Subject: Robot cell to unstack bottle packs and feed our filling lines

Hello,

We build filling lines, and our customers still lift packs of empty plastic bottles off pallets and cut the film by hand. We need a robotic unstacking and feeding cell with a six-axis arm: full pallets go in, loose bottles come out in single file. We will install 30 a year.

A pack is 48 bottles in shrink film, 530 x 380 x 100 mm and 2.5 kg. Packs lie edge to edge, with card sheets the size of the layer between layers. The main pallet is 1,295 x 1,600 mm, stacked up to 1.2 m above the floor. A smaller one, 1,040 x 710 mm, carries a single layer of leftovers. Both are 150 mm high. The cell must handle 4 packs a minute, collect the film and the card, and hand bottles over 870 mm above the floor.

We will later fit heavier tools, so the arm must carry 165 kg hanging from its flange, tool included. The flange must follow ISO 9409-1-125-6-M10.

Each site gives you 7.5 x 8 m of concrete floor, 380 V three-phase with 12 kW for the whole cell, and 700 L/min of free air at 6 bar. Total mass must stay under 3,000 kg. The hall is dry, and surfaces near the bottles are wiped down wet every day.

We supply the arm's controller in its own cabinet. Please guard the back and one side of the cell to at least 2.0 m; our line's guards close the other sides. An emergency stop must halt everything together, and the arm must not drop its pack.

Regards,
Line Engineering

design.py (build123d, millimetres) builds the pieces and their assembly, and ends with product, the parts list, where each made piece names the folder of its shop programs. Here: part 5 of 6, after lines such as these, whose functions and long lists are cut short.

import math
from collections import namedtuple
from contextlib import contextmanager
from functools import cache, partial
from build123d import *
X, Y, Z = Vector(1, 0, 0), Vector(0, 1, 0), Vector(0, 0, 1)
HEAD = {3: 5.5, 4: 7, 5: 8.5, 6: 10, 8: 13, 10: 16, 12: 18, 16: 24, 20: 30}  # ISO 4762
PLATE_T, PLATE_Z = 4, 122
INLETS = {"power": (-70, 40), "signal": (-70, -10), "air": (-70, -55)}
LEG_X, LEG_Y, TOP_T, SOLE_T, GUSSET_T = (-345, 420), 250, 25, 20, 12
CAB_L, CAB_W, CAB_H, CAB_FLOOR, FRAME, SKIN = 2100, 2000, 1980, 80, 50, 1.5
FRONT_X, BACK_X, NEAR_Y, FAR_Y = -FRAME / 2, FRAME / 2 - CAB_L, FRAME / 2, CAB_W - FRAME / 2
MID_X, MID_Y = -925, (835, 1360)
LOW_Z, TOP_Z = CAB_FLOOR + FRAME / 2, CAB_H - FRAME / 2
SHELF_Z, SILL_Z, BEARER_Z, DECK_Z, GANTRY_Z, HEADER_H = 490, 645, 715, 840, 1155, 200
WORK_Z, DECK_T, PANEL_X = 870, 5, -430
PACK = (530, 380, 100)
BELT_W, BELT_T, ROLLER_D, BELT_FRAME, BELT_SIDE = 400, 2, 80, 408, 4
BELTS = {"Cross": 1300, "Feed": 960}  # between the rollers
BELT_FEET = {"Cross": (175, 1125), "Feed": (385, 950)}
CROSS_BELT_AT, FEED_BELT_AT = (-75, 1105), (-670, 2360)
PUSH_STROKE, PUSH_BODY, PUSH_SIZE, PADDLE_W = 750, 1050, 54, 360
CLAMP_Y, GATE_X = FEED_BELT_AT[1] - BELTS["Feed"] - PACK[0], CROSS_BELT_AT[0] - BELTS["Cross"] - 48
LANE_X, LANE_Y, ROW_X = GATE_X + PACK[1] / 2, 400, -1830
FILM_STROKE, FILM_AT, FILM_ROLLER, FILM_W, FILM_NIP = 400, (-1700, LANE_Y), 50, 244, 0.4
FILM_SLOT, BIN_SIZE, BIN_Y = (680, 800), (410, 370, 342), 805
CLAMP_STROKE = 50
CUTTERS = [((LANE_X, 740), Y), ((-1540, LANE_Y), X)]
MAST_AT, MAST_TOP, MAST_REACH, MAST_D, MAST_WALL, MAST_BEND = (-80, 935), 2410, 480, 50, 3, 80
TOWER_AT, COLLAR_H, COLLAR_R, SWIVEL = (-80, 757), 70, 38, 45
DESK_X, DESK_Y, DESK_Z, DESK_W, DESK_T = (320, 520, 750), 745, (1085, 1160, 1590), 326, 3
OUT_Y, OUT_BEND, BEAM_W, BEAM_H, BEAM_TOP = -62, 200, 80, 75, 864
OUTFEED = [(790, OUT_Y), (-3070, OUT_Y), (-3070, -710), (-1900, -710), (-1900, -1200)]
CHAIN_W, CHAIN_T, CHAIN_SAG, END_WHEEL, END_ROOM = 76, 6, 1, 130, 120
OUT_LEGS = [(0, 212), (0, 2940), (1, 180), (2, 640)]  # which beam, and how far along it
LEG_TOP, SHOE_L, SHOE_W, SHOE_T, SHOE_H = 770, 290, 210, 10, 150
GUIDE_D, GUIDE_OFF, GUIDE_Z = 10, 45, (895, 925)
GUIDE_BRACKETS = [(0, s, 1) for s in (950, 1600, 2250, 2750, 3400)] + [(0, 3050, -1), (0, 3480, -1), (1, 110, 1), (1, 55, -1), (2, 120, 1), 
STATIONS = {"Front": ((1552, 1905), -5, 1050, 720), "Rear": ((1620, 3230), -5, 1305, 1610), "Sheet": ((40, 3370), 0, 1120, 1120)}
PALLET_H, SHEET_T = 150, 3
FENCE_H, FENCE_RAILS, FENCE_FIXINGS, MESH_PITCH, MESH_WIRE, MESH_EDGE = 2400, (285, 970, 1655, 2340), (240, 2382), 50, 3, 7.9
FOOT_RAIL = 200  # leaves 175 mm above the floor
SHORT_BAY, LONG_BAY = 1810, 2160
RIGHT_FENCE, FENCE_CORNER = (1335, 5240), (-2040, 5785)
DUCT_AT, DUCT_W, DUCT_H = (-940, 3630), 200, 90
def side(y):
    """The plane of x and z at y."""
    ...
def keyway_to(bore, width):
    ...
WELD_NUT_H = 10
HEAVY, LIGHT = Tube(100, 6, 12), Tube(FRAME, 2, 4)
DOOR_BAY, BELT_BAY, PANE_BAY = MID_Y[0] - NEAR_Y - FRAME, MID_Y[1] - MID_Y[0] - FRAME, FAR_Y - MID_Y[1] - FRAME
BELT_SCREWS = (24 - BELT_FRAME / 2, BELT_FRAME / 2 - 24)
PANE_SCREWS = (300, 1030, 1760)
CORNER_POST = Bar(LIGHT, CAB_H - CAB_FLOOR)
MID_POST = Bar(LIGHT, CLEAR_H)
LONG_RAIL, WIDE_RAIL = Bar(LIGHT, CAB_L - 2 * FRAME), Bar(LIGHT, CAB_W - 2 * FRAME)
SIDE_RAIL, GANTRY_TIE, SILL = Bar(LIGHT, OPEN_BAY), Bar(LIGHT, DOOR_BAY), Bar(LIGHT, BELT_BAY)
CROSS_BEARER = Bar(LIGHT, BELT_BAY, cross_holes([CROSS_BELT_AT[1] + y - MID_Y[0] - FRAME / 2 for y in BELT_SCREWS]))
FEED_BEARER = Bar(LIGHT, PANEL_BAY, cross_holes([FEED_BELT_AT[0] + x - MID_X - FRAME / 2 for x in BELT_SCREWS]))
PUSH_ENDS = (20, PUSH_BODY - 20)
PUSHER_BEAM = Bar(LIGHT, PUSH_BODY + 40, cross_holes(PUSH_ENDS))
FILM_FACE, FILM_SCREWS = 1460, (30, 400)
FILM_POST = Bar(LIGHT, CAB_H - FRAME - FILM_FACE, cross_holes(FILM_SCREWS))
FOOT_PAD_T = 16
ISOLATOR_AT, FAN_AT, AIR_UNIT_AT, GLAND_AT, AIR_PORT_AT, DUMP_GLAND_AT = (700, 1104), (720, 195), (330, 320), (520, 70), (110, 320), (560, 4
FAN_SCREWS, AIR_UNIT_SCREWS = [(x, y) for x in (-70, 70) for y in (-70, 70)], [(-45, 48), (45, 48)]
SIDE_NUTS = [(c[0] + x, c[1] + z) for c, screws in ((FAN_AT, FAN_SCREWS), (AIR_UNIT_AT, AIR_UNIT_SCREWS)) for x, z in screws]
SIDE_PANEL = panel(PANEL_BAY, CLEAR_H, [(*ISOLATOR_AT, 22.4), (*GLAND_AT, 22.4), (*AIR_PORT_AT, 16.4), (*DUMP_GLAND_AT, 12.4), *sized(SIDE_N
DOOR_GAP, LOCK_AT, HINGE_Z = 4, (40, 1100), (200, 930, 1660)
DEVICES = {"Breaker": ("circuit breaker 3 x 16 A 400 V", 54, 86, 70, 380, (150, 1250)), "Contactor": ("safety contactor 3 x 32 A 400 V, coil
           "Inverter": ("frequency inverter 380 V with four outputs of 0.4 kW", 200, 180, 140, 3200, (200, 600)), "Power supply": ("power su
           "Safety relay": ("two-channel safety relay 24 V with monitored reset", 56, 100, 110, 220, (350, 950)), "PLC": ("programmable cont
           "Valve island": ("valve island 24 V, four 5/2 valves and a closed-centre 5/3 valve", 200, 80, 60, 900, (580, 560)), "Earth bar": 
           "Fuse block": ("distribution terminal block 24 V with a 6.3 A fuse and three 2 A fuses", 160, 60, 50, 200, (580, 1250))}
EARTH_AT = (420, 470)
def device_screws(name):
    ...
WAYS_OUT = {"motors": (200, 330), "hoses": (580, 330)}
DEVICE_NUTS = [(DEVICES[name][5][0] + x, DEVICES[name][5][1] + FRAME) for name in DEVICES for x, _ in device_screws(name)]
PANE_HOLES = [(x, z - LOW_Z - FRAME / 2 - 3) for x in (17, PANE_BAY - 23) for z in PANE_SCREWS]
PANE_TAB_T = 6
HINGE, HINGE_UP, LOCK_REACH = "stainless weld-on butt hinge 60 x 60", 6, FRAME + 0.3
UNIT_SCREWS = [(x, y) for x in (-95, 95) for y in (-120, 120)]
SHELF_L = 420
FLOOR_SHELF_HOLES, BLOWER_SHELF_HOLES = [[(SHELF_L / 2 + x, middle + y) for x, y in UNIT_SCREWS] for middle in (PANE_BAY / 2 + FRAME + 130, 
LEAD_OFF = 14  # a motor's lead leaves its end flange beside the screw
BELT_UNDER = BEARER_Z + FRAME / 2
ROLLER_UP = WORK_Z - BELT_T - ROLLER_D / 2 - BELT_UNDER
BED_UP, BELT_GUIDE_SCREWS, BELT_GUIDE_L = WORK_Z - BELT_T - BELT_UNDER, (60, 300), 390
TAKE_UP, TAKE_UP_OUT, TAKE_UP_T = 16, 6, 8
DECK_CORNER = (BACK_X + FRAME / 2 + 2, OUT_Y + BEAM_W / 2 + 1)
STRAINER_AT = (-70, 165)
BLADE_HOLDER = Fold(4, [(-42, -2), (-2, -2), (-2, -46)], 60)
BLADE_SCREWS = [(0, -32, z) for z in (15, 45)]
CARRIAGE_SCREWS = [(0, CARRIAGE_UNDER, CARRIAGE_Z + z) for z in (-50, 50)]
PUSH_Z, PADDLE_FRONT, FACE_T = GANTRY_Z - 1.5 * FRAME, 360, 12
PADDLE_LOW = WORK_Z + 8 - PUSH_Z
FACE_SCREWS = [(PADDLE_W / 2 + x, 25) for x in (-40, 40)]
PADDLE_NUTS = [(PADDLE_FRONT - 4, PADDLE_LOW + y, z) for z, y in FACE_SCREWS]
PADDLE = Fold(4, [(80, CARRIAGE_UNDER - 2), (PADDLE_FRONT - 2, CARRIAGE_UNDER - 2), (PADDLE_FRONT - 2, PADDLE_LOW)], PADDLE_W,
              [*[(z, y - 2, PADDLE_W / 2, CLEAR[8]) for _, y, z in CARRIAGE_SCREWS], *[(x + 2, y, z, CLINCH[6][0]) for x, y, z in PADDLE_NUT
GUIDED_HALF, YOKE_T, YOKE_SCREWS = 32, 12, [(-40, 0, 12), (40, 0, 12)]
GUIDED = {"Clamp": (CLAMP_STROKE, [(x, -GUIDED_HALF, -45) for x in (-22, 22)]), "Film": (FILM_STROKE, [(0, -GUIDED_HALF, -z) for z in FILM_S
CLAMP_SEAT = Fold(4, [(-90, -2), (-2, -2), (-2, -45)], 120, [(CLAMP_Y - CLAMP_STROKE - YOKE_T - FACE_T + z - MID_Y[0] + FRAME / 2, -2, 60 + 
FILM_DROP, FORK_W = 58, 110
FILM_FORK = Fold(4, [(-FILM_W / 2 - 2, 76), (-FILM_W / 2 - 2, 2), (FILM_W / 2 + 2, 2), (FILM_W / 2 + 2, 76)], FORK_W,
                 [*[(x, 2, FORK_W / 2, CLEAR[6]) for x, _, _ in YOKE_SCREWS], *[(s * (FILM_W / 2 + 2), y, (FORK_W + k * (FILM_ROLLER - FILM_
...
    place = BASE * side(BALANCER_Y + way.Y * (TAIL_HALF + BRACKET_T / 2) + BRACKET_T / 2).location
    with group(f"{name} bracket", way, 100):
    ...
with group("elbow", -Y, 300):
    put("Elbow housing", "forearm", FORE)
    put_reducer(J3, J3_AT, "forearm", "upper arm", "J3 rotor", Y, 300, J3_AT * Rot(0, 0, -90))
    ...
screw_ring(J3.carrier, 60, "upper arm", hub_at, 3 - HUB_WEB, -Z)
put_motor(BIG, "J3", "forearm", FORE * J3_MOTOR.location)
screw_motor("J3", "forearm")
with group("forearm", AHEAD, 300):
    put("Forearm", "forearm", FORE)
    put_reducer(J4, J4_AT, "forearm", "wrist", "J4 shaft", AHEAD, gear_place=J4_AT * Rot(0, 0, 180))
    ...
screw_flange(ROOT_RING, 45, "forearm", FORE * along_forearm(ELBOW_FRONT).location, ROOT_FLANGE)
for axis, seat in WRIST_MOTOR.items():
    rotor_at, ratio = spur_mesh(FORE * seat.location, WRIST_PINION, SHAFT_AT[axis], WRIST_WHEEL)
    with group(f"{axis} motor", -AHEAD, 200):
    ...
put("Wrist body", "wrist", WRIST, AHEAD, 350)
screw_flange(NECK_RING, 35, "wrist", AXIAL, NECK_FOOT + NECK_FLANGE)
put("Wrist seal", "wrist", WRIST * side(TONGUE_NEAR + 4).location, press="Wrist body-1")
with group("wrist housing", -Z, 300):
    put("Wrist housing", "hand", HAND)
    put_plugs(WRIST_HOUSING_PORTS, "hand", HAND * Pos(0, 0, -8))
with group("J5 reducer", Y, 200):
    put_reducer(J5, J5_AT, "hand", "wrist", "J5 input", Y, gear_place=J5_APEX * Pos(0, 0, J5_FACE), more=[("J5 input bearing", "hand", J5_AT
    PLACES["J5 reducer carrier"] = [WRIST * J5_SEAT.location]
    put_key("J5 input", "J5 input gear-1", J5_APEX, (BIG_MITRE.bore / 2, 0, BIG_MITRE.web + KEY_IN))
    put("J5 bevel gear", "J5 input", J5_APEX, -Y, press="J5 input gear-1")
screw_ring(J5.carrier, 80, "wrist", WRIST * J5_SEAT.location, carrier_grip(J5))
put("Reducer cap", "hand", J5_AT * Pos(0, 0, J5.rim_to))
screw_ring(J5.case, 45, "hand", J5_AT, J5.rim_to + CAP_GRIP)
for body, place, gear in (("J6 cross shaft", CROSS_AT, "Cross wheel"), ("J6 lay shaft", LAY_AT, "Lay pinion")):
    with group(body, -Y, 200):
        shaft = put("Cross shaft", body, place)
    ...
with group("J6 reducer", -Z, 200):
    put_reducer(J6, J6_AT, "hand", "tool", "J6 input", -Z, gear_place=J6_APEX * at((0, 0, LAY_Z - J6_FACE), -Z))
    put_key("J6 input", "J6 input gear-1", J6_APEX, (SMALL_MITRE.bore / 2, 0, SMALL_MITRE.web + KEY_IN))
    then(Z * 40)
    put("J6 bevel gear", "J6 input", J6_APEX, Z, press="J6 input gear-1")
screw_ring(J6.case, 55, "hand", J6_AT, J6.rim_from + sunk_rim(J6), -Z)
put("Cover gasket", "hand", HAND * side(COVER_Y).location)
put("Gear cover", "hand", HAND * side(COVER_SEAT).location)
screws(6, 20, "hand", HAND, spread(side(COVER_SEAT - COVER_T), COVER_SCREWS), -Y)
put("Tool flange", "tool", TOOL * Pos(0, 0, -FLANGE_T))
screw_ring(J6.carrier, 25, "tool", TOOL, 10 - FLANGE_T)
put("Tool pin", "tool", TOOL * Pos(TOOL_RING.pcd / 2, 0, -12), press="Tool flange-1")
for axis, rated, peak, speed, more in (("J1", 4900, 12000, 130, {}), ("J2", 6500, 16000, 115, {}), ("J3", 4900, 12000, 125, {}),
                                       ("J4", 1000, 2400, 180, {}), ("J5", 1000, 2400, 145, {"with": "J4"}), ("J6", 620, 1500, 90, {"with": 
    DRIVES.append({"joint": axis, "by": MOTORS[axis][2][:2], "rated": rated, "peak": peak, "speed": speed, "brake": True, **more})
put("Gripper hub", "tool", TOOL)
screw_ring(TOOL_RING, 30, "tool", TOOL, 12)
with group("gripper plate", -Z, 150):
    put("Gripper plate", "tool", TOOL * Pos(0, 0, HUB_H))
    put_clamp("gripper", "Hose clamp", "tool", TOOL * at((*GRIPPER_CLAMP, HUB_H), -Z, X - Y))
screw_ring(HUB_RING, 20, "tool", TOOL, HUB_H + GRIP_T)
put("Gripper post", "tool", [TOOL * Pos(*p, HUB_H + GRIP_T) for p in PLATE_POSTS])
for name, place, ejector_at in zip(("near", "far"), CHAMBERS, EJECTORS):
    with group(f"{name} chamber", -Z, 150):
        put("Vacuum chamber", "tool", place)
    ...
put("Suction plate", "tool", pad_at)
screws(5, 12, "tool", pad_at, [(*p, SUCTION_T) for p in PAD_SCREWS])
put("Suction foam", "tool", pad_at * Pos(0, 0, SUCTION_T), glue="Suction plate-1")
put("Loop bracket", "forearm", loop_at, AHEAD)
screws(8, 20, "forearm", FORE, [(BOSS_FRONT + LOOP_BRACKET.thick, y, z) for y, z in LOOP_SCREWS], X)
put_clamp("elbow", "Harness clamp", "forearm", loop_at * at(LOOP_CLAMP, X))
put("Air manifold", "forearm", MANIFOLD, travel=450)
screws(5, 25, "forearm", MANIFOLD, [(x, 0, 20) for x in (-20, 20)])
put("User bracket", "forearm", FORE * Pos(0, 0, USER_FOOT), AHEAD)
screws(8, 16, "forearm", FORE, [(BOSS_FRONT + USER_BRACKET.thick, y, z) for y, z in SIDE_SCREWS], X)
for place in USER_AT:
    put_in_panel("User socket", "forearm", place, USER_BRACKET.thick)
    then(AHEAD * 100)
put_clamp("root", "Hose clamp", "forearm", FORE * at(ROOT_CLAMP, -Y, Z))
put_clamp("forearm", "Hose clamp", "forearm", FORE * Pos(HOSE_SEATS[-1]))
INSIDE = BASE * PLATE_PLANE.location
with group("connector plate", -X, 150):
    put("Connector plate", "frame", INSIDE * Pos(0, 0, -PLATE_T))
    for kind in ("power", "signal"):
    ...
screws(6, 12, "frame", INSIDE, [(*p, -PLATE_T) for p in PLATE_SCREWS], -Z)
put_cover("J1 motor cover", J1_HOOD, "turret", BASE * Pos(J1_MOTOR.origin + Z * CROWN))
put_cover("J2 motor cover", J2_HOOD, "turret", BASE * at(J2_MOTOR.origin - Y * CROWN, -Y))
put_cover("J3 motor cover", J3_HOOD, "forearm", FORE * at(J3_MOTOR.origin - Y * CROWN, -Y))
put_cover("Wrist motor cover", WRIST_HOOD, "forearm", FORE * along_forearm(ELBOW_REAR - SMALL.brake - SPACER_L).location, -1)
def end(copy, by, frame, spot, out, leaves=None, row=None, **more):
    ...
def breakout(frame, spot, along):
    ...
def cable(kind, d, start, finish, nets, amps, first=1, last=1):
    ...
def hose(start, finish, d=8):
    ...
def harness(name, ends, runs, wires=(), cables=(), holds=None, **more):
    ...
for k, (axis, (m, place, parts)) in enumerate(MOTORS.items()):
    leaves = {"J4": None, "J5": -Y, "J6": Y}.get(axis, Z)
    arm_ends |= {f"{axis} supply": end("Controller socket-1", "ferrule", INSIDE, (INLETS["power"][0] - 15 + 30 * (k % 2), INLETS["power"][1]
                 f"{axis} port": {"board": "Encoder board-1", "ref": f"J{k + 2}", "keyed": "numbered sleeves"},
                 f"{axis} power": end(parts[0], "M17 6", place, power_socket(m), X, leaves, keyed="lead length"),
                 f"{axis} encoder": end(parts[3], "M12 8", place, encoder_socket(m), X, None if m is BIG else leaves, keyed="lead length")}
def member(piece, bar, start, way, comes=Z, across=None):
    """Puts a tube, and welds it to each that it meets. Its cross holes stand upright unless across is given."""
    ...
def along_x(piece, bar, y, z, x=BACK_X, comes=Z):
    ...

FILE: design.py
def along_y(piece, bar, x, z, y=NEAR_Y):
    return member(piece, bar, (x, y + FRAME / 2, z), Y)


def front_wall(y, z):
    return at((0, y, z), Z, Y)


def pusher_to(x, y, way):
    """The place of a pusher whose face ends its stroke at x, y."""
    return at(Vector(x, y, PUSH_Z) - way * (PUSH_STROKE + PADDLE_FRONT + FACE_T), way, Z.cross(way))


def put_shelf(piece, place, holes, tubes):
    put("Weld nut", "frame", [place * at(p, -Z) for p in holes], travel=30, weld=put(piece, "frame", place, weld=tubes))


def put_wall(piece, place, nuts, way, travel, tubes):
    with group(piece.lower(), way, travel):
        clinch(4, put(piece, "frame", place, weld=tubes), "frame", place, [(x, 2, z) for x, z in nuts], Y)


def put_welded_clamp(name, piece, place, host, body="frame"):
    put("Weld nut", body, place, travel=30, weld=host)
    put_clamp(name, piece, body, place * Pos(0, 0, WELD_NUT_H))


PUSHERS = {"first pusher": pusher_to(LANE_X, LANE_Y + PACK[0] / 2, -Y), "second pusher": pusher_to(ROW_X + PACK[1] / 2, LANE_Y, -X), "row pusher": pusher_to(ROW_X, OUT_Y + 32, -Y)}
SILL_TOP, NEAR_IN = LOW_Z + FRAME / 2, NEAR_Y + FRAME / 2
SIDE_WALL, GEAR_WALL = Pos(MID_X + FRAME / 2, 0, SILL_TOP), at((PANEL_X, NEAR_IN, SILL_TOP), X)
with group("cabinet frame", Z, 2500):
    feet = {(x, y): member("Corner post", CORNER_POST, (x, y, CAB_FLOOR), Z) for x, y in ((FRONT_X, NEAR_Y),)}
    low = {FRONT_X: along_y("Wide rail", WIDE_RAIL, FRONT_X, LOW_Z), NEAR_Y: along_x("Long rail", LONG_RAIL, NEAR_Y, LOW_Z)}
    feet |= {(x, y): member("Corner post", CORNER_POST, (x, y, CAB_FLOOR), Z) for x, y in ((FRONT_X, FAR_Y), (BACK_X, NEAR_Y))}
    low |= {BACK_X: along_y("Wide rail", WIDE_RAIL, BACK_X, LOW_Z), **{y: along_x("Long rail", LONG_RAIL, y, LOW_Z) for y in (*MID_Y, FAR_Y)}}
    feet |= {(BACK_X, FAR_Y): member("Corner post", CORNER_POST, (BACK_X, FAR_Y, CAB_FLOOR), Z), **{(x, 900): low[x] for x in (FRONT_X, BACK_X)}}
    for (x, y), tube in feet.items():
        put("Foot pad", "frame", Pos(x, y, CAB_FLOOR - FOOT_PAD_T), -Z, weld=tube)
    posts = {(x, y): member("Mid post", MID_POST, (x, y, SILL_TOP), Z) for x, y in (*[(x, y) for x in (FRONT_X, BACK_X) for y in MID_Y], (MID_X, NEAR_Y), (MID_X, FAR_Y))}
    put_shelf("Floor shelf", Pos(-FRAME - 5 - SHELF_L, MID_Y[1] - 20, SILL_TOP), FLOOR_SHELF_HOLES, [low[MID_Y[1]], low[FAR_Y]])
    shelf = [along_x("Side rail", SIDE_RAIL, NEAR_Y, SHELF_Z), along_x("Long rail", LONG_RAIL, MID_Y[0], SHELF_Z)]
    put_shelf("Blower shelf", Pos(-1600, 5, SHELF_Z + FRAME / 2), BLOWER_SHELF_HOLES, shelf)
    bin_shelf = put("Blower shelf", "frame", Pos(ROW_X - SHELF_L / 2, 5, SHELF_Z + FRAME / 2), weld=shelf)
    along_y("Sill", SILL, FRONT_X, SILL_Z, MID_Y[0])
    for y in MID_Y:
        along_x("Long rail", LONG_RAIL, y, BEARER_Z)
    for s in BELT_FEET["Cross"]:
        along_y("Cross bearer", CROSS_BEARER, CROSS_BELT_AT[0] - s, BEARER_Z, MID_Y[0])
    for s in BELT_FEET["Feed"]:
        along_x("Feed bearer", FEED_BEARER, FEED_BELT_AT[1] - s, BEARER_Z, MID_X)
    put("Stop gate", "frame", at((GATE_X, CROSS_BELT_AT[1] + PADDLE_W / 2, BELT_UNDER), -Y), Z, weld=along_y("Sill", SILL, GATE_X - 32, BEARER_Z, MID_Y[0]))
    bearers = [along_x("Side rail", SIDE_RAIL, NEAR_Y, DECK_Z), along_x("Long rail", LONG_RAIL, MID_Y[0], DECK_Z)]
    put("Clamp seat", "frame", at((FEED_BELT_AT[0] - CLAMP_SEAT.wide / 2, MID_Y[0] - FRAME / 2, DECK_Z + FRAME / 2), X), -Y, weld=bearers[1])
    BLADES = [at((x, y, WORK_Z - DECK_T), way, Z.cross(way)) * Pos(0, 0, -BLADE_HOLDER.wide / 2) for (x, y), way in CUTTERS]
    with group("deck", Z, 100):
        put("Blade holder", "frame", BLADES, -Z, weld=put("Deck", "frame", Pos(*DECK_CORNER, WORK_Z - DECK_T), weld=bearers))
        for place in BLADES:
            put("Film blade", "frame", place, -Z)
            screws(4, 6, "frame", place * Pos(1.5, 0, 0), BLADE_SCREWS, X)
        put("Deck fence", "frame", at((ROW_X - PACK[1] / 2 - 4, FILM_SLOT[0] - 15, WORK_Z), -Y), Z, weld="Deck-1")
    with group("gantry", Z, 900):
        gantry = along_x("Long rail", LONG_RAIL, MID_Y[0], GANTRY_Z)
        for x in (MID_X, -1450):
            along_y("Gantry tie", GANTRY_TIE, x, GANTRY_Z)
        along_x("Side rail", SIDE_RAIL, NEAR_Y, GANTRY_Z)
        for place in PUSHERS.values():
            member("Pusher beam", PUSHER_BEAM, place.position + Z * (FRAME / 2), heading(place), -Z)
        along_x("Long rail", LONG_RAIL, MID_Y[1], GANTRY_Z)
    put_wall("Mounting plate", at((PANEL_X, NEAR_IN, CAB_FLOOR), Z, Y), DEVICE_NUTS, Z, 2000, [low[NEAR_Y], low[MID_Y[0]], gantry])
    put("Partition", "frame", at((PANEL_X + 5, MID_Y[0] - FRAME / 2, CAB_FLOOR), -Y), Z, 2000, weld=[low[MID_Y[0]], gantry])
    film_x = FILM_AT[0] + GUIDED_HALF + FRAME / 2
    top = [*[along_x("Long rail", LONG_RAIL, y, TOP_Z) for y in (NEAR_Y, FAR_Y)], *[along_y("Wide rail", WIDE_RAIL, x, TOP_Z) for x in (FRONT_X, BACK_X, film_x, 2 * MAST_AT[0] - FRONT_X)]]
    member("Film post", FILM_POST, (film_x, FILM_AT[1], FILM_FACE), Z, -Z, Y)
    put_welded_clamp("roof", "Lead clamp", at((film_x, 720, CAB_H - FRAME), -Z, -Y), top[4])
    put_welded_clamp("partition", "Hose clamp", at((-300, MID_Y[0] - FRAME / 2 - SKIN, 1700), -Y, Z), "Partition-1")
    put("Door stop", "frame", [at((-32, NEAR_IN, z), X) for z in (400, 1450)], weld=feet[FRONT_X, NEAR_Y])
    put_wall("Side panel", SIDE_WALL, SIDE_NUTS, -Y, 150, [posts[MID_X, NEAR_Y], feet[FRONT_X, NEAR_Y]])
    put("Skirt panel", "frame", Pos(BACK_X + FRAME / 2, 0, SILL_TOP), -Y, weld=[posts[MID_X, NEAR_Y], feet[BACK_X, NEAR_Y]])
    put("Sill panel", "frame", front_wall(MID_Y[0] + FRAME / 2, SILL_TOP), X, weld=[posts[FRONT_X, y] for y in MID_Y])
    put("Header panel", "frame", front_wall(NEAR_IN, CAB_H - FRAME - HEADER_H), X, weld=[posts[FRONT_X, MID_Y[0]], feet[FRONT_X, NEAR_Y]])
    for y, tube in ((MID_Y[1] + FRAME / 2, posts[FRONT_X, MID_Y[1]]), (FAR_Y - FRAME / 2 - 40, feet[FRONT_X, FAR_Y])):
        put("Pane tab", "frame", [at((-8 - PANE_TAB_T, y, z - 20), X) for z in PANE_SCREWS], weld=tube)
    put("Front roof", "frame", Pos(-CAB_L / 2, 0, CAB_H), weld=top[:3] + top[5:])
    put("Rear roof", "frame", Pos(-CAB_L, 0, CAB_H), weld=top[:2] + top[3:4])
    put("Foot nut", "frame", [at((x, y, CAB_FLOOR - FOOT_PAD_T), -Z) for x, y in feet])
    MOUNTED.extend(put("Levelling foot", "frame", [Pos(x, y, 0) for x, y in feet], -Z))

# ---------------------------------------------------------------- operator's panel and tower
DESK = at((0, DESK_Y + DESK_W, 0), -Y)
SWIVEL_AT = Pos(*MAST_AT, ROOF_Z)
with group("swivel", Z, 100):
    collar = put("Swivel collar", "frame", SWIVEL_AT, weld="Front roof-1")
    for z, way in ((0, -Z), (COLLAR_H - BUSH_L, Z)):
        put("Mast bush", "frame", SWIVEL_AT * Pos(0, 0, z), way, press=collar)
    swivel_stops = put("Swivel lug", "frame", [SWIVEL_AT * Rot(0, 0, 180 + s * SWIVEL) * Pos(MAST_D / 2, s * LUG, COLLAR_H) for s in (-1, 1)], weld=collar)
with group("desk", Z, 200):
    shell = put("Desk shell", "desk", DESK)
    clinch(4, shell, "desk", DESK * Pos(DESK_T / 2, 0, 0), DESK_BACK_SCREWS[0], X)
    clinch(4, shell, "desk", DESK * Pos(-DESK_T / 2, 0, 0), SCREEN_NUTS, -X)
    clinch(4, put("Desk floor", "desk", DESK, -Z, weld=shell), "desk", DESK * Pos(DESK_T / 2, 0, 0), DESK_BACK_SCREWS[1], X)
    for z, way in ((-DESK_T, Y), (DESK_W, -Y)):
        put("Desk cheek", "desk", DESK * Pos(0, 0, z), way, weld=[shell, "Desk floor-1"])
    put_welded_clamp("desk", "Hose clamp", DESK * at((DESK_X[0] + 55, DESK_Z[2] - 170, 0), Z, Y), "Desk cheek-1", "desk")
    mast = put("Screen mast", "desk", SWIVEL_AT, weld=put("Mast collar", "desk", Pos(MAST_AT[0] + MAST_REACH, MAST_AT[1], DESK_Z[2]), weld=shell))
    lug = put("Swivel lug", "desk", SWIVEL_AT * Rot(0, 0, 180) * Pos(MAST_D / 2, 0, COLLAR_H + 1), -X, weld=mast)
hinge("desk", "frame", "desk", SWIVEL_AT * Pos(0, 0, COLLAR_H / 2), range=[-SWIVEL, SWIVEL], lifts_off=True,
      holds_by=[put("Set screw", "frame", SWIVEL_AT * at((-MAST_D / 2, 0, COLLAR_H / 2), -X), travel=30), mast])
STOPS.extend({"joint": "desk", "at": angle, "between": [lug, stop]} for angle, stop in zip((-SWIVEL, SWIVEL), swivel_stops))
SCREEN = DESK * at((DESK_X[1], SCREEN_AT[1], SCREEN_AT[0]), X, -Z)
put("Touch screen", "desk", SCREEN)
screws(4, 12, "desk", SCREEN, [(*p, 6) for p in SCREEN_SCREWS])
BUTTONS = {}
for piece, z in (("Stop button", STOP_Z), *[("Push button", z) for z in BUTTON_Z]):
    place = DESK * at((DESK_X[1], z, BUTTON_Y), X)
    BUTTONS[put_in_panel(piece, "desk", place, DESK_T)] = place
    then(-Y * 100, -X * 250, Y * 400)
tray = Vector(DESK_SHELL.path[4]) - DESK_SHELL.path[3]
put("Keyboard", "desk", DESK * at(tray * 0.55 + DESK_SHELL.path[3] + Z * (DESK_W / 2), Z.cross(tray).normalized(), tray) * Pos(0, 0, DESK_T / 2), glue=shell)
put_together([("Tower foot", "frame", Pos(*TOWER_AT, ROOF_Z)), *[(lamp, "frame", Pos(*TOWER_AT, ROOF_Z + TOWER_POLE + k * LAMP_H)) for k, lamp in enumerate((*LAMPS, "Tower cap"))]], Z, 100)
put("Panel nut M22", "frame", at((*TOWER_AT, CAB_H), -Z), travel=300)
then(X * 200)
put("Sign", "frame", at((0, NEAR_IN + 25, CAB_H - FRAME - 165), X), glue="Header panel-1")


# ---------------------------------------------------------------- belts, pushers and film head
def put_roller(kind, name, body, place, way):
    parts = put_together([(f"{kind} axle", body, place), (f"{kind} shell", name, place)], way, 150)
    hinge(name, body, name, place)
    return parts


def screw_axle(body, place, length, wall):
    screws(8, 16, body, place, [(0, 0, -wall)], -Z)
    screws(8, 16, body, place, [(0, 0, length + wall)])


def air_drive(name, parts, speed):
    """Bore 32 at 6 bar. speed: that of the return; a throttle slows the working stroke."""
    DRIVES.append({"joint": name, "by": parts, "rated": 400, "peak": 480, "speed": speed, "brake": name == "film head"})


DRUM_MOTORS = {}
for kind, start, way in (("Cross", CROSS_BELT_AT, -X), ("Feed", FEED_BELT_AT, -Y)):
    frame, name = at((*start, BELT_UNDER), way, Z.cross(way)), f"{kind.lower()} belt"
    with group(name, -way if kind == "Feed" else Z, 1200 if kind == "Feed" else 135):
        sides = [put(f"{kind} belt side", "frame", frame * Pos(BELT_FRAME / 2, 0, -30))]
        bed = put(f"{kind} belt bed", "frame", frame * at((-BELT_FRAME / 2, BED_UP - 3, 50), Y, Z), weld=sides)
        sides.append(put(f"{kind} belt side", "frame", frame * at((-BELT_FRAME / 2, 0, BELTS[kind] + 30), -Z, -X), heading(frame, -X), weld=bed))
        for host, x in zip(sides, BELT_SCREWS[::-1]):
            put("Weld nut", "frame", [frame * at((x, BELT_SIDE, z), Y) for z in BELT_FEET[kind]], travel=20, weld=host)
        clinch(6, sides[1], "frame", frame, [(-BELT_FRAME / 2, BED_UP - 14, z) for z in BELT_GUIDE_SCREWS], X)
        lugs = [frame * at((s * (BELT_FRAME / 2 + BELT_SIDE), ROLLER_UP - 10 * s, 20), Z, X * s) for s in (1, -1)]
        for host, place in zip(sides, lugs):
            put("Take-up lug", "frame", place, heading(place, X), 30, weld=host)
        places = [frame * at((-BELT_FRAME / 2, ROLLER_UP, z), X) for z in (0, BELTS[kind])]
        idler, motor = put_roller("Belt roller", f"{name} idler", "frame", places[0], -way), put_roller("Drum motor", name, "frame", places[1], way)
        for place in places:
            screw_axle("frame", place, BELT_FRAME, BELT_SIDE)
        for place in lugs:
            screws(6, 35, "frame", place, [(TAKE_UP_OUT, 10, HEAD[8] / 2 + 35 - 20)])
        belt = put(f"{kind} belt", "frame", frame * at((BELT_W / 2, ROLLER_UP, 0), -X, Z))
        ORDER[-1][-1] = {"put": [belt], "in_place": "threaded"}
        place = frame * at((-BELT_FRAME / 2 - BELT_SIDE, BED_UP - 26, -40), -X, Z)
        put("Belt guide", "frame", place)
        screws_on_washers(6, 20, "frame", place, [(z + 40, 12, 10) for z in BELT_GUIDE_SCREWS])
    if kind == "Cross":
        ORDER[-1][-1].update({"from": X, "travel": 1700})
    for z in BELT_FEET[kind]:
        screws(8, 65, "frame", frame, [(x, -FRAME, z) for x in BELT_SCREWS], -Y)
    couple(f"{name} idler", name, [idler[1], motor[1]], belt=belt)
    DRIVES.append({"joint": name, "by": motor, "rated": 15, "peak": 25, "speed": 290})
    DRUM_MOTORS[kind] = (motor[0], places[1])

for name, frame in PUSHERS.items():
    with group(name, *((-X, 460) if name == "second pusher" else (Y, 2100))):
        parts = put_together([("Pusher cylinder", "frame", frame), ("Pusher carriage", name, frame)], Z, 100)
        place = frame * at((PADDLE_W / 2, 0, 0), -X, Z)
        clinch(6, put("Paddle", name, place, -Z), name, place, PADDLE_NUTS, -X)
        screws(8, 14, name, frame * Pos(0, -PADDLE.thick, 0), CARRIAGE_SCREWS, -Y)
        place = frame * Pos(-PADDLE_W / 2, PADDLE_LOW, PADDLE_FRONT)
        put("Pusher face", name, place, -Z)
        screws(6, 14, name, place, [(*p, 5) for p in FACE_SCREWS])
    if name == "second pusher":
        then(-Y * 800)
    screws(8, 60, "frame", frame, [(0, FRAME, z) for z in PUSH_ENDS], Y)
    ORDER[-1][-1]["travel"] = 160
    then(Y * 2100)
    slide(name, "frame", frame, [0, PUSH_STROKE])
    air_drive(name, parts, 600)

CLAMP_AT = at((FEED_BELT_AT[0], CLAMP_Y - CLAMP_STROKE - YOKE_T - FACE_T, DECK_Z + FRAME / 2 + GUIDED_HALF), Y, -X)
with group("side clamp", Z, 70):
    parts = put_together([("Clamp cylinder", "frame", CLAMP_AT), ("Clamp cylinder rod", "side clamp", CLAMP_AT)], Z, 100)
    place = CLAMP_AT * Pos(-PADDLE_W / 2, -FACE_SCREWS[0][1], YOKE_T)
    put("Pusher face", "side clamp", place)
    screws(6, 14, "side clamp", place, [(*p, 5) for p in FACE_SCREWS])
then(Y * 1800)
screws(8, 14, "frame", CLAMP_AT * Pos(0, -CLAMP_SEAT.thick, 0), GUIDED["Clamp"][1], -Y)
then(-Y * 150)
slide("side clamp", "frame", CLAMP_AT, [0, CLAMP_STROKE])
air_drive("side clamp", parts, 200)

# The film head comes down on the pack while the row pusher is at home, pinches the slit film and lifts it off. When the last row has left, the rollers
# turn back and drop it; the returning paddle sweeps it to the deck's slot, and the blower draws it into the bin.
FILM_HEAD = at((*FILM_AT, FILM_FACE), -Z, -Y)

with group("film head", -X, 700):
    parts = put_together([("Film cylinder", "frame", FILM_HEAD), ("Film cylinder rod", "film head", FILM_HEAD)], Z, 100)
    put("Film fork", "film head", FILM_HEAD * at((0, FORK_W / 2, YOKE_T), -Y), -Z)
    screws(6, 12, "film head", FILM_HEAD * Pos(0, 0, FILM_FORK.thick), YOKE_SCREWS)
    FILM_AXLES = [FILM_HEAD * at((-FILM_W / 2, s * (FILM_ROLLER - FILM_NIP) / 2, YOKE_T + FILM_DROP), X) for s in (1, -1)]
    motor, idler = put_roller("Film motor roller", "film roller", "film head", FILM_AXLES[0], -Z), put_roller("Film roller", "film idler", "film head", FILM_AXLES[1], -Z)
    for place in FILM_AXLES:
        screw_axle("film head", place, FILM_W, FILM_FORK.thick)
screws(8, 60, "frame", FILM_HEAD * Pos(0, -FRAME, 0), GUIDED["Film"][1], -Y)
then(-Y * 600)
slide("film head", "frame", FILM_HEAD, [0, FILM_STROKE])
air_drive("film head", parts, 400)
couple("film idler", "film roller", [idler[1], motor[1]], friction=True)
DRIVES.append({"joint": "film roller", "by": motor, "rated": 1.5, "peak": 4, "speed": 900})

# ---------------------------------------------------------------- switchgear and fittings
IONISER = Pos(-FRAME - 5 - SHELF_L / 2, MID_Y[1] - 20 + PANE_BAY / 2 + FRAME + 130, SILL_TOP + 4)
BLOWER = Pos(-1600 + SHELF_L / 2, 205, SHELF_Z + FRAME / 2 + 4)
put("Ioniser unit", "frame", IONISER, Y, 400)
screws(8, 16, "frame", IONISER, [(*p, 4) for p in UNIT_SCREWS])
then(X * 450)
put_together([("Blower motor", "frame", BLOWER), ("Blower head", "frame", BLOWER * Pos(0, 0, 120))], -Y, 500)
screws(8, 16, "frame", BLOWER, [(*p, 4) for p in UNIT_SCREWS])
then(-Y * 500)
BIN = at((ROW_X, BIN_Y, SHELF_Z + FRAME / 2 + 4), -Y)
STRAINER = BIN * Pos(*STRAINER_AT, BIN_SIZE[1] + SKIN)
with group("film bin", -X, 600):
    tub = put("Film bin", "frame", BIN, rests=bin_shelf)
    put("Bin back", "frame", BIN * Pos(0, 0, -SKIN), Y, weld=tub)
    put("Bin front", "frame", BIN * Pos(0, 0, BIN_SIZE[1]), weld=tub)
    put_in_panel("Suction strainer", "frame", STRAINER, SKIN)
    ORDER[-1][-1]["travel"] = 120
ON_SIDE = SIDE_WALL * side(0).location
DEVICE_AT = {name: GEAR_WALL * Pos(*DEVICES[name][5]) for name in DEVICES}
for name, place in DEVICE_AT.items():
    put(name, "frame", place, travel=600)
    screws(4, 8, "frame", place, [(*p, 3) for p in device_screws(name)])
put("Earth stud", "frame", GEAR_WALL * Pos(*EARTH_AT), weld="Mounting plate-1")
put("Cable grommet", "frame", [GEAR_WALL * Pos(*spot) for spot in WAYS_OUT.values()], snap="Mounting plate-1")
FRAME_EARTH = at((-170, MID_Y[0] - FRAME / 2 - SKIN, 620), -Y)
put("Earth stud", "frame", FRAME_EARTH, weld="Partition-1")
place = ON_SIDE * Pos(*ISOLATOR_AT)
put_together([("Isolator", "frame", place), ("Isolator knob", "frame", place * Pos(0, 0, 14))], -Y, 100)
put("Panel nut M22", "frame", place * at((0, 0, -SIDE_PANEL.thick), -Z))
then(X * 400)
put_in_panel("Mains gland", "frame", ON_SIDE * Pos(*GLAND_AT), SIDE_PANEL.thick)
then(Y * 60, X * 500)
put_in_panel("Lead gland", "frame", ON_SIDE * Pos(*DUMP_GLAND_AT), SIDE_PANEL.thick)
then(Y * 60, X * 500)
put_in_panel("Air bulkhead", "frame", ON_SIDE * Pos(*AIR_PORT_AT), SIDE_PANEL.thick)
then(Y * 60, -Z * 200)
for piece, spot, holes, thick, length in (("Filter fan", FAN_AT, FAN_SCREWS, 8, 12), ("Air unit", AIR_UNIT_AT, AIR_UNIT_SCREWS, 3, 8)):
    put(piece, "frame", ON_SIDE * Pos(*spot))
    screws(4, length, "frame", ON_SIDE * Pos(*spot), [(*p, thick) for p in holes])
put("Desk back", "desk", DESK * at((DESK_X[0], DESK_Z[0], 0), -X, Z), travel=100)
screws(4, 8, "desk", DESK * Pos(-SKIN - DESK_T / 2, 0, 0), DESK_BACK_SCREWS[0] + DESK_BACK_SCREWS[1], -X)
door_at = front_wall(NEAR_IN + DOOR_GAP, SILL_TOP + DOOR_GAP)
hinges, lock_at, DOOR_EARTH = [at((0, MID_Y[0] - FRAME / 2 - DOOR_GAP / 2, z), X) for z in HINGE_Z], door_at * at((LOCK_AT[0], 0, LOCK_AT[1]), -Y), at((-SKIN, 710, 620), -X)
with group("door", X, 150):
    door = put("Door", "door", door_at)
    for place in hinges:
        fixed, leaf = put_together([("Door hinge", "frame", place), ("Door hinge leaf", "door", place)], X, 50)
        JOINS.extend([[fixed, posts[FRONT_X, MID_Y[0]], "weld"], [leaf, door, "weld"]])
    put("Earth stud", "door", DOOR_EARTH, weld=door)
    lock = put_together([("Door lock", "door", lock_at), ("Lock spindle", "door lock", lock_at)], X, 80)
    put("Panel nut M22", "door", lock_at * at((0, 0, -SKIN), -Z), travel=70)
then(-Y * 1000)
put("Lock cam", "door lock", lock_at * Pos(0, 0, -LOCK_REACH), -X, 40)
then(Y * 300, -Z * 1190, X * 300)
# No stay ends the door's swing; its range is the opening that the switchgear needs
hinge("door", "frame", "door", Pos(point(hinges[1], 0, 0, HINGE_UP)), range=[0, 130], after={"door lock": 90, "desk": SWIVEL})
hinge("door lock", "door", "door lock", lock_at, range=[0, 90], holds_by=lock)
STOPS.append({"joint": "door", "at": 0, "between": [door, "Door stop-1"]})
place = at((-8, MID_Y[1] + FRAME / 2 + 3, SILL_TOP + 3), X)
put("Guard pane", "frame", place)
screws_on_washers(6, 14, "frame", place, [(*p, 5) for p in PANE_HOLES])


# ---------------------------------------------------------------- outfeed
def put_post(piece, place):
    anchor("Shoe anchor", place, SHOE_HOLES, put("Floor shoe", "frame", place))
    put(piece, "frame", place * Pos(0, 0, SHOE_T))
    for holes in SHOE_CUTS[1:]:
        screws(8, 20, "frame", place, holes.points, holes.way)


BEAMS = [at(start, way, Z.cross(way)) for start, way, _ in map(beam_line, range(4))]


def beam_side(k, s, hand):
    """The side of a beam: z outward, y up."""
    return BEAMS[k] * at((hand * BEAM_W / 2, 0, s), X * hand, -Z * hand)


for k, s in OUT_LEGS:
    put_post("Outfeed leg", at(point(BEAMS[k], 0, -BEAM_MID, s), Z, X if k != 1 else Y))
with group("outfeed", Z, 200):
    for k, piece in enumerate(("Long beam", "Short beam", "Return beam", "Drive beam")):
        _, way, length = beam_line(k)
        put(piece, "frame", BEAMS[k], travel=60)
        if k:
            put("Set screw", "frame", beam_side(k, TONGUE_SCREW, 1) * Pos(0, 0, -9.2), travel=30)
        if k < 3:
            after = beam_line(k + 1)[1]
            put("Wheel bend", "frame", at(point(BEAMS[k], 0, 0, length) + after * OUT_BEND, way.cross(after), -after), way, 60)
            put("Set screw", "frame", beam_side(k, length - TONGUE_SCREW, 1) * Pos(0, 0, -9.2), travel=30)
    idler_end, drive_end = BEAMS[0] * at((BEAM_W / 2, 0, 0), -X, Z), BEAMS[3] * at((-BEAM_W / 2, 0, length), X, -Z)
    for piece, frame, z, way in (("Idler plate", idler_end, -5, -Z), ("Idler plate", idler_end, BEAM_W, Z), ("Drive plate", drive_end, -5, -Z)):
        put(piece, "frame", frame * Pos(0, 0, z), heading(frame, way), 40)
        screws(8, 14, "frame", frame, [(s, 0, z + 5 * (way.Z > 0)) for s in END_SCREWS], way)
    place = idler_end * Pos(-END_ROOM, WHEEL_DROP)
    put_roller("Chain idler", "outfeed idler", "frame", place, X)
    screw_axle("frame", place, BEAM_W, 5)
    OUTFEED_MOTOR = drive_end * Pos(-END_ROOM, WHEEL_DROP, -5)
    motor = put_together([("Outfeed gearmotor", "frame", OUTFEED_MOTOR), ("Outfeed gearmotor shaft", "outfeed", OUTFEED_MOTOR)], -heading(drive_end), 150)
    screws(8, 16, "frame", drive_end, GEARMOTOR_SCREWS)
    put("Chain wheel", "outfeed", OUTFEED_MOTOR * Pos(0, 0, 20), press=motor[1])
    put("Long set screw", "outfeed", OUTFEED_MOTOR * at((keyway_to(WHEEL_SHAFT, WHEEL_KEY) - 0.3, 0, 20 + WHEEL_W / 2), X), travel=80)
    put("Idler plate", "frame", drive_end * Pos(0, 0, BEAM_W))
    screws(8, 14, "frame", drive_end, [(s, 0, BEAM_W + 5) for s in END_SCREWS])
    chain = put("Outfeed chain", "frame", Pos())
    ORDER[-1][-1] = {"put": [chain], "in_place": "threaded"}
    for k, s in OUT_LEGS:
        for hand in (1, -1):
            put("Leg strap", "frame", beam_side(k, s, hand), travel=30)
            screws(8, 14, "frame", beam_side(k, s, hand), [(*p, 5) for p in STRAP_SCREWS[:2]])
    put("Outfeed guide", "frame", beam_side(0, 0, -1))
    screws_on_washers(8, 20, "frame", beam_side(0, 0, -1), [(s, 0, 10) for s in GREEN_SCREWS])
    for hand, piece in ((1, "Left guide rail"), (-1, "Right guide rail")):
        with group(piece.lower(), Z, 200):
            rail = put(piece, "frame", Pos(0, 0, GUIDE_Z[0]))
            rails = [rail, put(piece, "frame", Pos(0, 0, GUIDE_Z[1]))]
            spots = [beam_side(*spot) for spot in GUIDE_BRACKETS if spot[2] == hand]
            for place in spots:
                clip = put_together([("Rail clip", "frame", place), ("Rail clip knob", "frame", place * at((0, 122, 18), Y))], heading(place), 40)[0]
                JOINS.extend([clip, rail, "clamp"] for rail in rails)
        for place in spots:
            screws(8, 16, "frame", place, [(0, 0, 8)])
then(-Y * 600)
for k, s in OUT_LEGS:
    for hand in (1, -1):
        screws(8, 16, "frame", beam_side(k, s, hand), [(*p, 5) for p in STRAP_SCREWS[2:]])
hinge("outfeed", "frame", "outfeed", OUTFEED_MOTOR)
DRIVES.append({"joint": "outfeed", "by": motor, "rated": 30, "peak": 50, "speed": 300})

# ---------------------------------------------------------------- floor stations and duct
SENSORS = {}


def put_guide(piece, fold, station, middle, inward, sensor=False):
    """middle: the middle of the guide's inner face on the floor."""
    frame = station * at(middle, inward.cross(Z), inward) * Pos(0, 0, -fold.wide / 2)
    with group(f"{piece.lower()} {len(PLACES.get(piece, ())) + 1}", Z, 300):
        guide = put(piece, "frame", frame)
        put("Guide rib", "frame", [frame * at((-4, 4, z), -Z, -X) for z in guide_spots(fold.wide, (0.25, 0.72))], heading(frame, -X), 60, weld=guide)
    anchor("Guide anchor", frame, [hole[:3] for hole in fold.holes[:2]], guide)
    if sensor:
        place = frame * at((0, *SENSOR_AT), X)
        SENSORS[put_in_panel("Pallet sensor", "frame", place, fold.thick)] = place
    return guide


def layer_of_packs(swapped):
    """Two columns lengthways and one across, which change places from layer to layer."""
    long, wide = PACK[0] + 1, PACK[1] + 1
    return [*[Pos(long * swapped + (i + 0.5) * wide, (j + 0.5) * long) for i in range(2) for j in range(3)],
            *[at((2 * wide * (not swapped) + long / 2, (j + 0.5) * wide), Z, Y) for j in range(4)]]


for name, (corner, angle, length, width) in STATIONS.items():
    station = Pos(*corner) * Rot(0, 0, angle)
    sides, back = {"Front": (("Middle guide", MIDDLE_GUIDE), ("Short guide", SHORT_GUIDE)), "Rear": (("Long guide", LONG_GUIDE),) * 2, "Sheet": (("Middle guide", MIDDLE_GUIDE),) * 2}[name]
    near = put_guide(*sides, station, (length / 2, 0), Y, name != "Sheet")
    put_guide(*sides, station, (length / 2, width), -Y)
    stop = put_guide(*back, station, (length * (name == "Sheet"), width / 2), -X if name == "Sheet" else X)
    load = [put(f"{name} pallet", "frame", station * Pos(5, 5), travel=250)]
    MOUNTED.extend(load)  # a pallet only stands on the floor between its guides
    if name == "Sheet":
        put("Sheet post", "frame", station * Pos(length + 55, 370, 4), weld=stop)
        put("Sheet post", "frame", station * Pos(length - 90, -55, 4), weld=near)
        put("Sheet stack", "frame", station * Pos(10, 10, PALLET_H), rests=load)
    if name == "Rear":
        for layer, card in enumerate(("Folded sheet", "Separator sheet", None)):
            level = station * Pos(6, 6, PALLET_H + layer * (PACK[2] + SHEET_T))
            load = put("Bottle pack", "frame", [level * spot for spot in layer_of_packs(layer == 0)[:None if card else 2]], rests=load)
            if card:
                load = [put(card, "frame", level * Pos(0, 0, PACK[2]), rests=load)]
for piece, fold, frame in (("Long duct", LONG_DUCT, at((DUCT_AT[0], DUCT_AT[1] + DUCT_W / 2, 0), -Y)), ("Short duct", SHORT_DUCT, at((DUCT_AT[0] + DUCT_W / 2 + 4 + SHORT_DUCT.wide, DUCT_AT[1], 0), -X, -Y))):
    anchor("Guide anchor", frame, [hole[:3] for hole in fold.holes], put(piece, "frame", frame, Z))

# ---------------------------------------------------------------- fence
# The fence closes the back and the left side only, and the cabinet has open faces: the line that the cell joins brings the rest of the guarding
side_posts = [(FENCE_CORNER[0], FENCE_CORNER[1] - k * SHORT_BAY) for k in (1, 2)]
for spot, way in ((RIGHT_FENCE, X), ((RIGHT_FENCE[0] + SHORT_BAY, RIGHT_FENCE[1]), X), (FENCE_CORNER, X), ((FENCE_CORNER[0] + LONG_BAY, FENCE_CORNER[1]), X), *[(p, Y) for p in side_posts]):
    put_post("Fence post", at(spot, Z, way))
for k, (size, bay, spot, way) in enumerate((("Short", SHORT_BAY, RIGHT_FENCE, X), ("Long", LONG_BAY, FENCE_CORNER, X), *[("Short", SHORT_BAY, p, Y) for p in side_posts]), 1):
    frame = at(spot, Z, way)
    stiles = [frame * Pos(65, 0, STILE_FOOT), frame * at((bay - 65, 0, STILE_FOOT), Z, -X)]
    with group(f"fence panel {k}", heading(frame, -Y), 150):
        put("End stile", "frame", stiles[0])
        put(f"{size} fence rail", "frame", [frame * at((90, 0, z), X) for z in (FOOT_RAIL, *FENCE_RAILS)])
        screws(8, 55, "frame", stiles[0], END_STILE.cuts[0].points, -X)
        put(f"{size} mesh", "frame", [frame * at((bay / 2, 0, (a + b) / 2), -Y) for a, b in zip(FENCE_RAILS, FENCE_RAILS[1:])], way, bay)
        put("End stile", "frame", stiles[1], way)
        screws(8, 55, "frame", stiles[1], END_STILE.cuts[0].points, -X)
        put("Mid stile", "frame", frame * Pos(bay / 2, -40, STILE_FOOT), heading(frame, -Y))
        screws(6, 50, "frame", frame * Pos(bay / 2, -40, STILE_FOOT), MID_STILE.cuts[0].points, -Y)
    for place in stiles:
        screws(8, 45, "frame", place, END_STILE.cuts[1].points, X)


# ================================================================ wiring of the cabinet
def terminals(device, edge, offset=0, pitch=6):
    """A row of terminals on the upper (1) or lower (-1) edge of a device on the mounting plate."""
    _, _, height, depth, *_ = DEVICES[device]
    return end(f"{device}-1", "ferrule", DEVICE_AT[device], (offset, edge * height / 2, 0.4 * depth), Y * edge, row=X, pitch=pitch)


def network_port(device, edge, offset):
    return {word: value for word, value in terminals(device, edge, offset).items() if word != "pitch"} | {"by": "RJ45"}


def tie(copy, spot, along):
    return {"tie": copy, "at": spot, "along": along}


def stuck(copy, spot, along):
    # A cable tie on a self-adhesive mount
    return {"by": "glue", "on": copy, "at": spot, "along": along}


def tied(*via):
    return {"via": list(via), "cover": "ties"}


def laid(*via):
    return {"via": list(via), "dressed": True}


def strands(start, finish, nets, mm2, amps, first=1, last=1):
    colours = {"L1": "brown", "L2": "black", "L3": "grey", "PE": "green-yellow", "0V": "white"}
    return [[net, f"{start}.{first + k}", f"{finish}.{last + k}", f"{mm2} mm2 600 V {colours.get(net[:2], 'blue')}", amps * (net != "PE")] for k, net in enumerate(nets)]


def phases(stage):
    return [f"L{n}_{stage}" for n in (1, 2, 3)]


def wired(name, runs, wires=(), cables=(), after="Air unit-1"):
    """A harness with those ends and holds that its runs name."""
    named = {stop for run in runs for stop in (run["via"] if isinstance(run, dict) else run) if isinstance(stop, str)}
    harness(name, {key: ENDS[key] for key in ENDS if key in named}, runs, wires, cables, {key: TIES[key] for key in TIES if key in named}, **({"after": after} if after else {}))


CELL, DC = Pos(), ["+24V", "0V"]
STOP_NETS, LAMP_NETS = ["STOP_A", "STOP_A_BACK", "STOP_B", "STOP_B_BACK"], ["RED", "AMBER", "GREEN", "0V"]
BUTTON_NAMES, CONVEYOR_MOTORS = ("stop", "start", "hold", "reset"), ("feed motor", "cross motor", "blower", "outfeed motor")
# Each cylinder's copy, and the face with its two ports and its sensor's lead.
CYLINDERS = {"second pusher": ("Pusher cylinder-2", PUSHERS["second pusher"] * at((0, -31, 0), -Z)), "side clamp": ("Clamp cylinder-1", CLAMP_AT * at((0, 0, -CLAMP_STROKE - 55), -Z)),
             "first pusher": ("Pusher cylinder-1", PUSHERS["first pusher"] * Pos(0, -31, PUSH_BODY)), "row pusher": ("Pusher cylinder-3", PUSHERS["row pusher"] * at((0, -31, 0), -Z)),
             "film head": ("Film cylinder-1", FILM_HEAD * at((-60, 0, -FILM_STROKE), -X))}
ENDS = {
    "supply": {"by": "open", "at": point(ON_SIDE, *GLAND_AT, 70), "out": Y}, "sheath": {"by": "strip", "at": (-380, 120, 400), "along": Z},
    "isolator in": end("Isolator-1", "ferrule", ON_SIDE * Pos(*ISOLATOR_AT), (0, -5, -45), -Z, row=X, pitch=6),
    "isolator out": end("Isolator-1", "ferrule", ON_SIDE * Pos(*ISOLATOR_AT), (0, 5, -45), -Z, row=X, pitch=6),
    "breaker in": terminals("Breaker", 1, 0, 17), "breaker out": terminals("Breaker", -1, 0, 17),
    "contactor in": terminals("Contactor", 1, -8, 12), "contactor out": terminals("Contactor", -1, -8, 12), "coil": terminals("Contactor", -1, 20),
    "inverter in": terminals("Inverter", 1, -58, 10), "inverter control": terminals("Inverter", 1, 70),
    "earth in": terminals("Earth bar", -1, -20), "earth bond": terminals("Earth bar", -1, 20), "inverter earth": terminals("Earth bar", 1, -25), "supply earth": terminals("Earth bar", 1, 25),
    "earth stud": end("Earth stud-1", "ring M6", GEAR_WALL, (*EARTH_AT, 2), Y, row=Z),
    "supply in": terminals("Power supply", -1, -20, 8), "supply out": terminals("Power supply", 1, 20, 8), "fuses in": terminals("Fuse block", 1, -50, 8),
    **{f"{user} fuse": terminals("Fuse block", -1, offset) for user, offset in (("fan", -65), ("relay", -40), ("PLC", -15))}, "screen fuse": terminals("Fuse block", 1, 50),
    "relay supply": terminals("Safety relay", 1, -15), "relay in": terminals("Safety relay", 1, 12, 5), "relay out": terminals("Safety relay", -1, -19),
    "relay dump": terminals("Safety relay", -1, -5, 5), "robot stop": terminals("Safety relay", -1, 12, 5),
    "PLC supply": terminals("PLC", 1, -60), "PLC lamps": terminals("PLC", 1, 20, 5), "PLC buttons": terminals("PLC", 1, 55, 5), "PLC screen": network_port("PLC", 1, 88),
    "PLC drives": terminals("PLC", -1, -88, 4), "PLC valves": terminals("PLC", -1, -60, 4), "PLC cylinders": terminals("PLC", -1, -5, 4), "PLC field": terminals("PLC", -1, 55, 4), "PLC robot": network_port("PLC", -1, 88),
    "valve coils": terminals("Valve island", 1, -60, 4), "valve air": terminals("Valve island", -1, -88) | {"by": "fitting"},
    "air unit": end("Air unit-1", "fitting", ON_SIDE * Pos(*AIR_UNIT_AT), (-125, 0, 38), -X),
    "air branch": end("Air unit-1", "fitting", ON_SIDE * Pos(*AIR_UNIT_AT), (-72, -32, 38), -Y), "arm air": end("Air bulkhead-1", "fitting", INSIDE, (*INLETS["air"], -20 - PLATE_T), -Z),
    "dump valve": end("Air unit-1", "M12 4", ON_SIDE * Pos(*AIR_UNIT_AT), (-72, 72, 38), Y),
    "blower inlet": end("Blower head-1", "fitting", BLOWER, (-210, -60, 165), -X), "strainer": end("Suction strainer-1", "fitting", STRAINER, (0, 0, 25), Z),
    "frame earth": end("Earth stud-2", "ring M6", FRAME_EARTH, (0, 0, 2), -Y, row=Z), "door earth": end("Earth stud-3", "ring M6", DOOR_EARTH, (0, 0, 2), -Y, row=Z),
    "bulkhead outside": end("Air bulkhead-2", "fitting", ON_SIDE, (*AIR_PORT_AT, 20), Z), "bulkhead inside": end("Air bulkhead-2", "fitting", ON_SIDE, (*AIR_PORT_AT, -18), -Z),
    **{f"{name} output": terminals("Inverter", -1, 36 * k - 54) for k, name in enumerate(CONVEYOR_MOTORS)},
    "feed motor": end(DRUM_MOTORS["Feed"][0], "spring", DRUM_MOTORS["Feed"][1], (-LEAD_OFF, 0, 0), -Z, row=Y, pitch=2),
    "cross motor": end(DRUM_MOTORS["Cross"][0], "spring", DRUM_MOTORS["Cross"][1], (-LEAD_OFF, 0, 0), -Z, row=Y, pitch=2),
    "film roller": end("Film motor roller axle-1", "spring", FILM_AXLES[0], (0, -LEAD_OFF, 0), -Z, row=Y, pitch=2),
    "blower": end("Blower motor-1", "lead", BLOWER, (86, 0, 60), X), "outfeed motor": end("Outfeed gearmotor-1", "lead", OUTFEED_MOTOR, (58, -170, -42), X),
    "fan": end("Filter fan-1", "lead", ON_SIDE * Pos(*FAN_AT), (-40, 60, -30), Y), "ioniser": end("Ioniser unit-1", "M12 4", IONISER, (-100, -99, 80), -Y),
    "tower": end("Tower foot-1", "lead", CELL, (*TOWER_AT, ROOF_Z - 14), -Z),
    "screen supply": end("Touch screen-1", "pluggable 5.08 2", SCREEN, (40, 20, -45), -Z, row=X), "screen port": end("Touch screen-1", "RJ45", SCREEN, (0, 20, -45), -Z, row=X),
    **{name: end(copy, "ferrule", place, (0, 0, -42), -Z, row=X, pitch=5) for name, (copy, place) in zip(BUTTON_NAMES, BUTTONS.items())},
    **{f"pallet {n}": end(copy, "lead", place, (0, 0, -36), -Z) for n, (copy, place) in enumerate(SENSORS.items(), 1)},
    **{name: {"by": "open", "at": (DUCT_AT[0] + x, DUCT_AT[1] + 250, 5), "out": -Y} for name, x in (("controller stop", -30), ("controller port", -10))}}
for k, (name, (copy, face)) in enumerate(CYLINDERS.items()):
    ENDS |= {f"{name} valve": terminals("Valve island", -1, 32 * k - 55, 12) | {"by": "fitting"},
             name: end(copy, "fitting", face, (0, 8, 0), Z, row=X, pitch=20), f"{name} sensor": end(copy, "lead", face, (0, -18, 0), Z)}
TIES = {
    "gland": {"by": "Mains gland-1", "at": point(ON_SIDE, *GLAND_AT, 10), "along": Y}, "outputs": breakout(GEAR_WALL, (200, 410, 60), -Y), "valves": breakout(GEAR_WALL, (580, 410, 50), -Y),
    **{f"shelf {n}": tie("Long rail-5", (x, MID_Y[0] - FRAME / 2 - off, SHELF_Z), -X) for n, (x, off) in enumerate(((-700, 9), (-1000, 8)), 1)},
    "shelf 3": stuck("Long rail-5", (-1850, MID_Y[0] - FRAME / 2 - 4, SHELF_Z), -X),
    "bearer 1": tie("Long rail-7", (-1100, MID_Y[1] + FRAME / 2 + 8, BEARER_Z), -X), "bearer 2": stuck("Long rail-7", (-1255, MID_Y[1] + FRAME / 2 + 4, BEARER_Z), -X),
    **{f"gantry {n}": tie(gantry, (x, MID_Y[0], GANTRY_Z + FRAME / 2 + off), -X) for n, (x, off) in enumerate(((-620, 14), (-1100, 12), (-1550, 10)), 1)},
    "roof": HOLDS["roof"], "partition": HOLDS["partition"], "lead gland": {"by": "Lead gland-1", "at": point(ON_SIDE, *DUMP_GLAND_AT, 10), "along": Y},
    "desk": HOLDS["desk"], "field": breakout(CELL, (-340, 770, 900), -Z),
    "hose 1": stuck(low[MID_Y[0]], (-700, MID_Y[0], CAB_FLOOR - 5), Y), "hose 2": stuck(low[FAR_Y], (DUCT_AT[0] + 50, FAR_Y, CAB_FLOOR - 5), Y),
    "hose 3": stuck("Long duct-1", (DUCT_AT[0] + 50, DUCT_AT[1] - 300, DUCT_H - 7), Y), "hose 4": stuck("Short duct-1", (-200, DUCT_AT[1] - 50, DUCT_H - 7), X),
    "hose 5": stuck(legs[LEG_X[0], LEG_Y], point(FLOOR, LEG_X[0] - HEAVY.size / 2 - 5, LEG_Y + 30, 180), Z),
    "low rail": tie("Long rail-3", (-700, MID_Y[1], CAB_FLOOR - 8), -X), "duct mouth": stuck("Short duct-1", (-200, DUCT_AT[1], DUCT_H - 7), X),
    "duct": stuck("Long duct-1", (DUCT_AT[0], DUCT_AT[1] - 250, DUCT_H - 9), Y), "guide": stuck("Long guide-1", (1680, 3190, 9), X),
    **{f"beam {n}": stuck(copy, (spot[0], spot[1] + way.X * (BEAM_W / 2 + 4), BEAM_TOP - BEAM_H + 4), way) for n, (copy, spot, way) in enumerate(
        (("Long beam-1", (-2450, OUT_Y), -X), ("Long beam-1", (-2800, OUT_Y), -X), ("Return beam-1", (-2800, OUTFEED[2][1]), X), ("Return beam-1", (-2340, OUTFEED[2][1]), X),
         ("Drive beam-1", (OUTFEED[3][0] - BEAM_W / 2 - 4, -940), -Y)), 1)}}

# Rails of the cabinet:
#   380 V three-phase, 16 A: gland, isolator and breaker, then the 24 V supply and, through the safety contactor, the inverter; 2.5 mm2 behind the breaker
#   four inverter outputs of 1.2 A, each on a screened 4 x 0.75 cable: the two drum motors, the blower and the outfeed's gearmotor
#   24 V 10 A from the supply to the fuse block, and from its fuses to the PLC (6.3 A), the safety relay, the fan and the touch screen (2 A each)
#   PLC outputs: six valve coils, the film roller (1.3 A, and its direction), the ioniser (1.7 A), three lamps; inputs: five cylinder sensors, two pallet sensors, start and hold
#   the stop button opens both channels of the safety relay, which drops the contactor, the dump valve and the stop inputs of the arm's controller until it is reset
#   air at 6 bar: service unit, bulkhead, valve island, and two hoses to each cylinder; the 5/3 valve stops the row pusher after each row
#   the arm's air branches off ahead of the dump valve, so that a stop vents the pushers and keeps the vacuum
wired("Mains", [["supply", 60, "gland"], ["gland", 275, "sheath"], tied("sheath", 970, (-380, 100, 1000), (-260, 120, 1190), "isolator in"), ["sheath", 570, (-310, 200, 500), (-330, 400, 560), "earth in"]],
      strands("sheath", "isolator in", phases("IN"), 4, 6) + strands("sheath", "earth in", ["PE"], 4, 0, 4), [cable("4x4 rubber cable", 15.5, "supply", "sheath", [*phases("IN"), "PE"], 6)])
wired("Earth bond", [["earth bond", 110, "earth stud"]], strands("earth bond", "earth stud", ["PE"], 4, 0))
wired("Door bond", [["frame earth", 420, (-120, 780, 460), (-40, 730, 460), "door earth"]], [["PE", "frame earth.1", "door earth.1", "4 mm2 flex green-yellow", 0]], after=None)
wired("Dump valve lead", [["relay dump", 720, (-370, 395, 950), (-270, 300, 850), (-290, 130, 620), "lead gland"], ["lead gland", 430, (-400, -75, 610), (-590, -45, 650), "dump valve"]],
      cables=[cable("2x0.5 cable", 5, "relay dump", "dump valve", ["DUMP", "0V"], 0.2)])
wired("Film suction", [["blower inlet", 453, "strainer"]], cables=[{"kind": "spiral suction hose", "d": 45, "from": "blower inlet", "to": "strainer", "colour": "black"}])
wired("Breaker feed", [tied("isolator out", 435, (-230, 130, 1330), (-350, 190, 1480), "breaker in")], strands("isolator out", "breaker in", phases("ON"), 4, 6))
wired("Fused mains", [tied("breaker out", 215, "contactor in"), tied("breaker out", 270, (-370, 290, 1250), "supply in"), ["supply in", 620, (-410, 470, 1200), "supply earth"]],
      strands("breaker out", "contactor in", phases("F"), 2.5, 5) + strands("breaker out", "supply in", phases("F"), 2.5, 1) + strands("supply earth", "supply in", ["PE"], 2.5, 0, 1, 4))
wired("Inverter feed", [tied("contactor out", 215, "inverter in"), ["inverter in", 350, (-410, 320, 880), "inverter earth"]],
      strands("contactor out", "inverter in", phases("SAFE"), 2.5, 5) + strands("inverter earth", "inverter in", ["PE"], 2.5, 0, 1, 4))
wired("24 V feed", [tied("supply out", 215, "fuses in")], strands("supply out", "fuses in", DC, 1.5, 7))
wired("PLC feed", [tied("PLC fuse", 225, "PLC supply")], strands("PLC fuse", "PLC supply", DC, 0.75, 4))
wired("Relay feed", [tied("relay fuse", 325, "relay supply")], strands("relay fuse", "relay supply", DC, 0.75, 0.5))
wired("Contactor coil", [tied("relay out", 210, "coil")], strands("relay out", "coil", ["COIL", "0V"], 0.75, 0.3))
wired("Fan lead", [["fan fuse", 1335, (-360, 490, 1150), (-340, 490, 650), (-260, 150, 480), "fan"]], cables=[cable("2x0.5 cable", 5, "fan fuse", "fan", DC, 0.3)])
wired("Drive bus", [["PLC drives", 330, "inverter control"]], cables=[cable("3x0.25 screened cable", 4.7, "PLC drives", "inverter control", ["RS485_A", "RS485_B", "0V"], 0.05)])
wired("Valve lead", [["PLC valves", 300, "valve coils"]], cables=[cable("7x0.25 cable", 5.9, "PLC valves", "valve coils", [*[f"VALVE{n}" for n in range(1, 7)], "0V"], 0.1)])
wired("Air feed", [["air unit", 315, (-740, -85, 450), (-785, -85, 450), "bulkhead outside"]], cables=[hose("air unit", "bulkhead outside")])
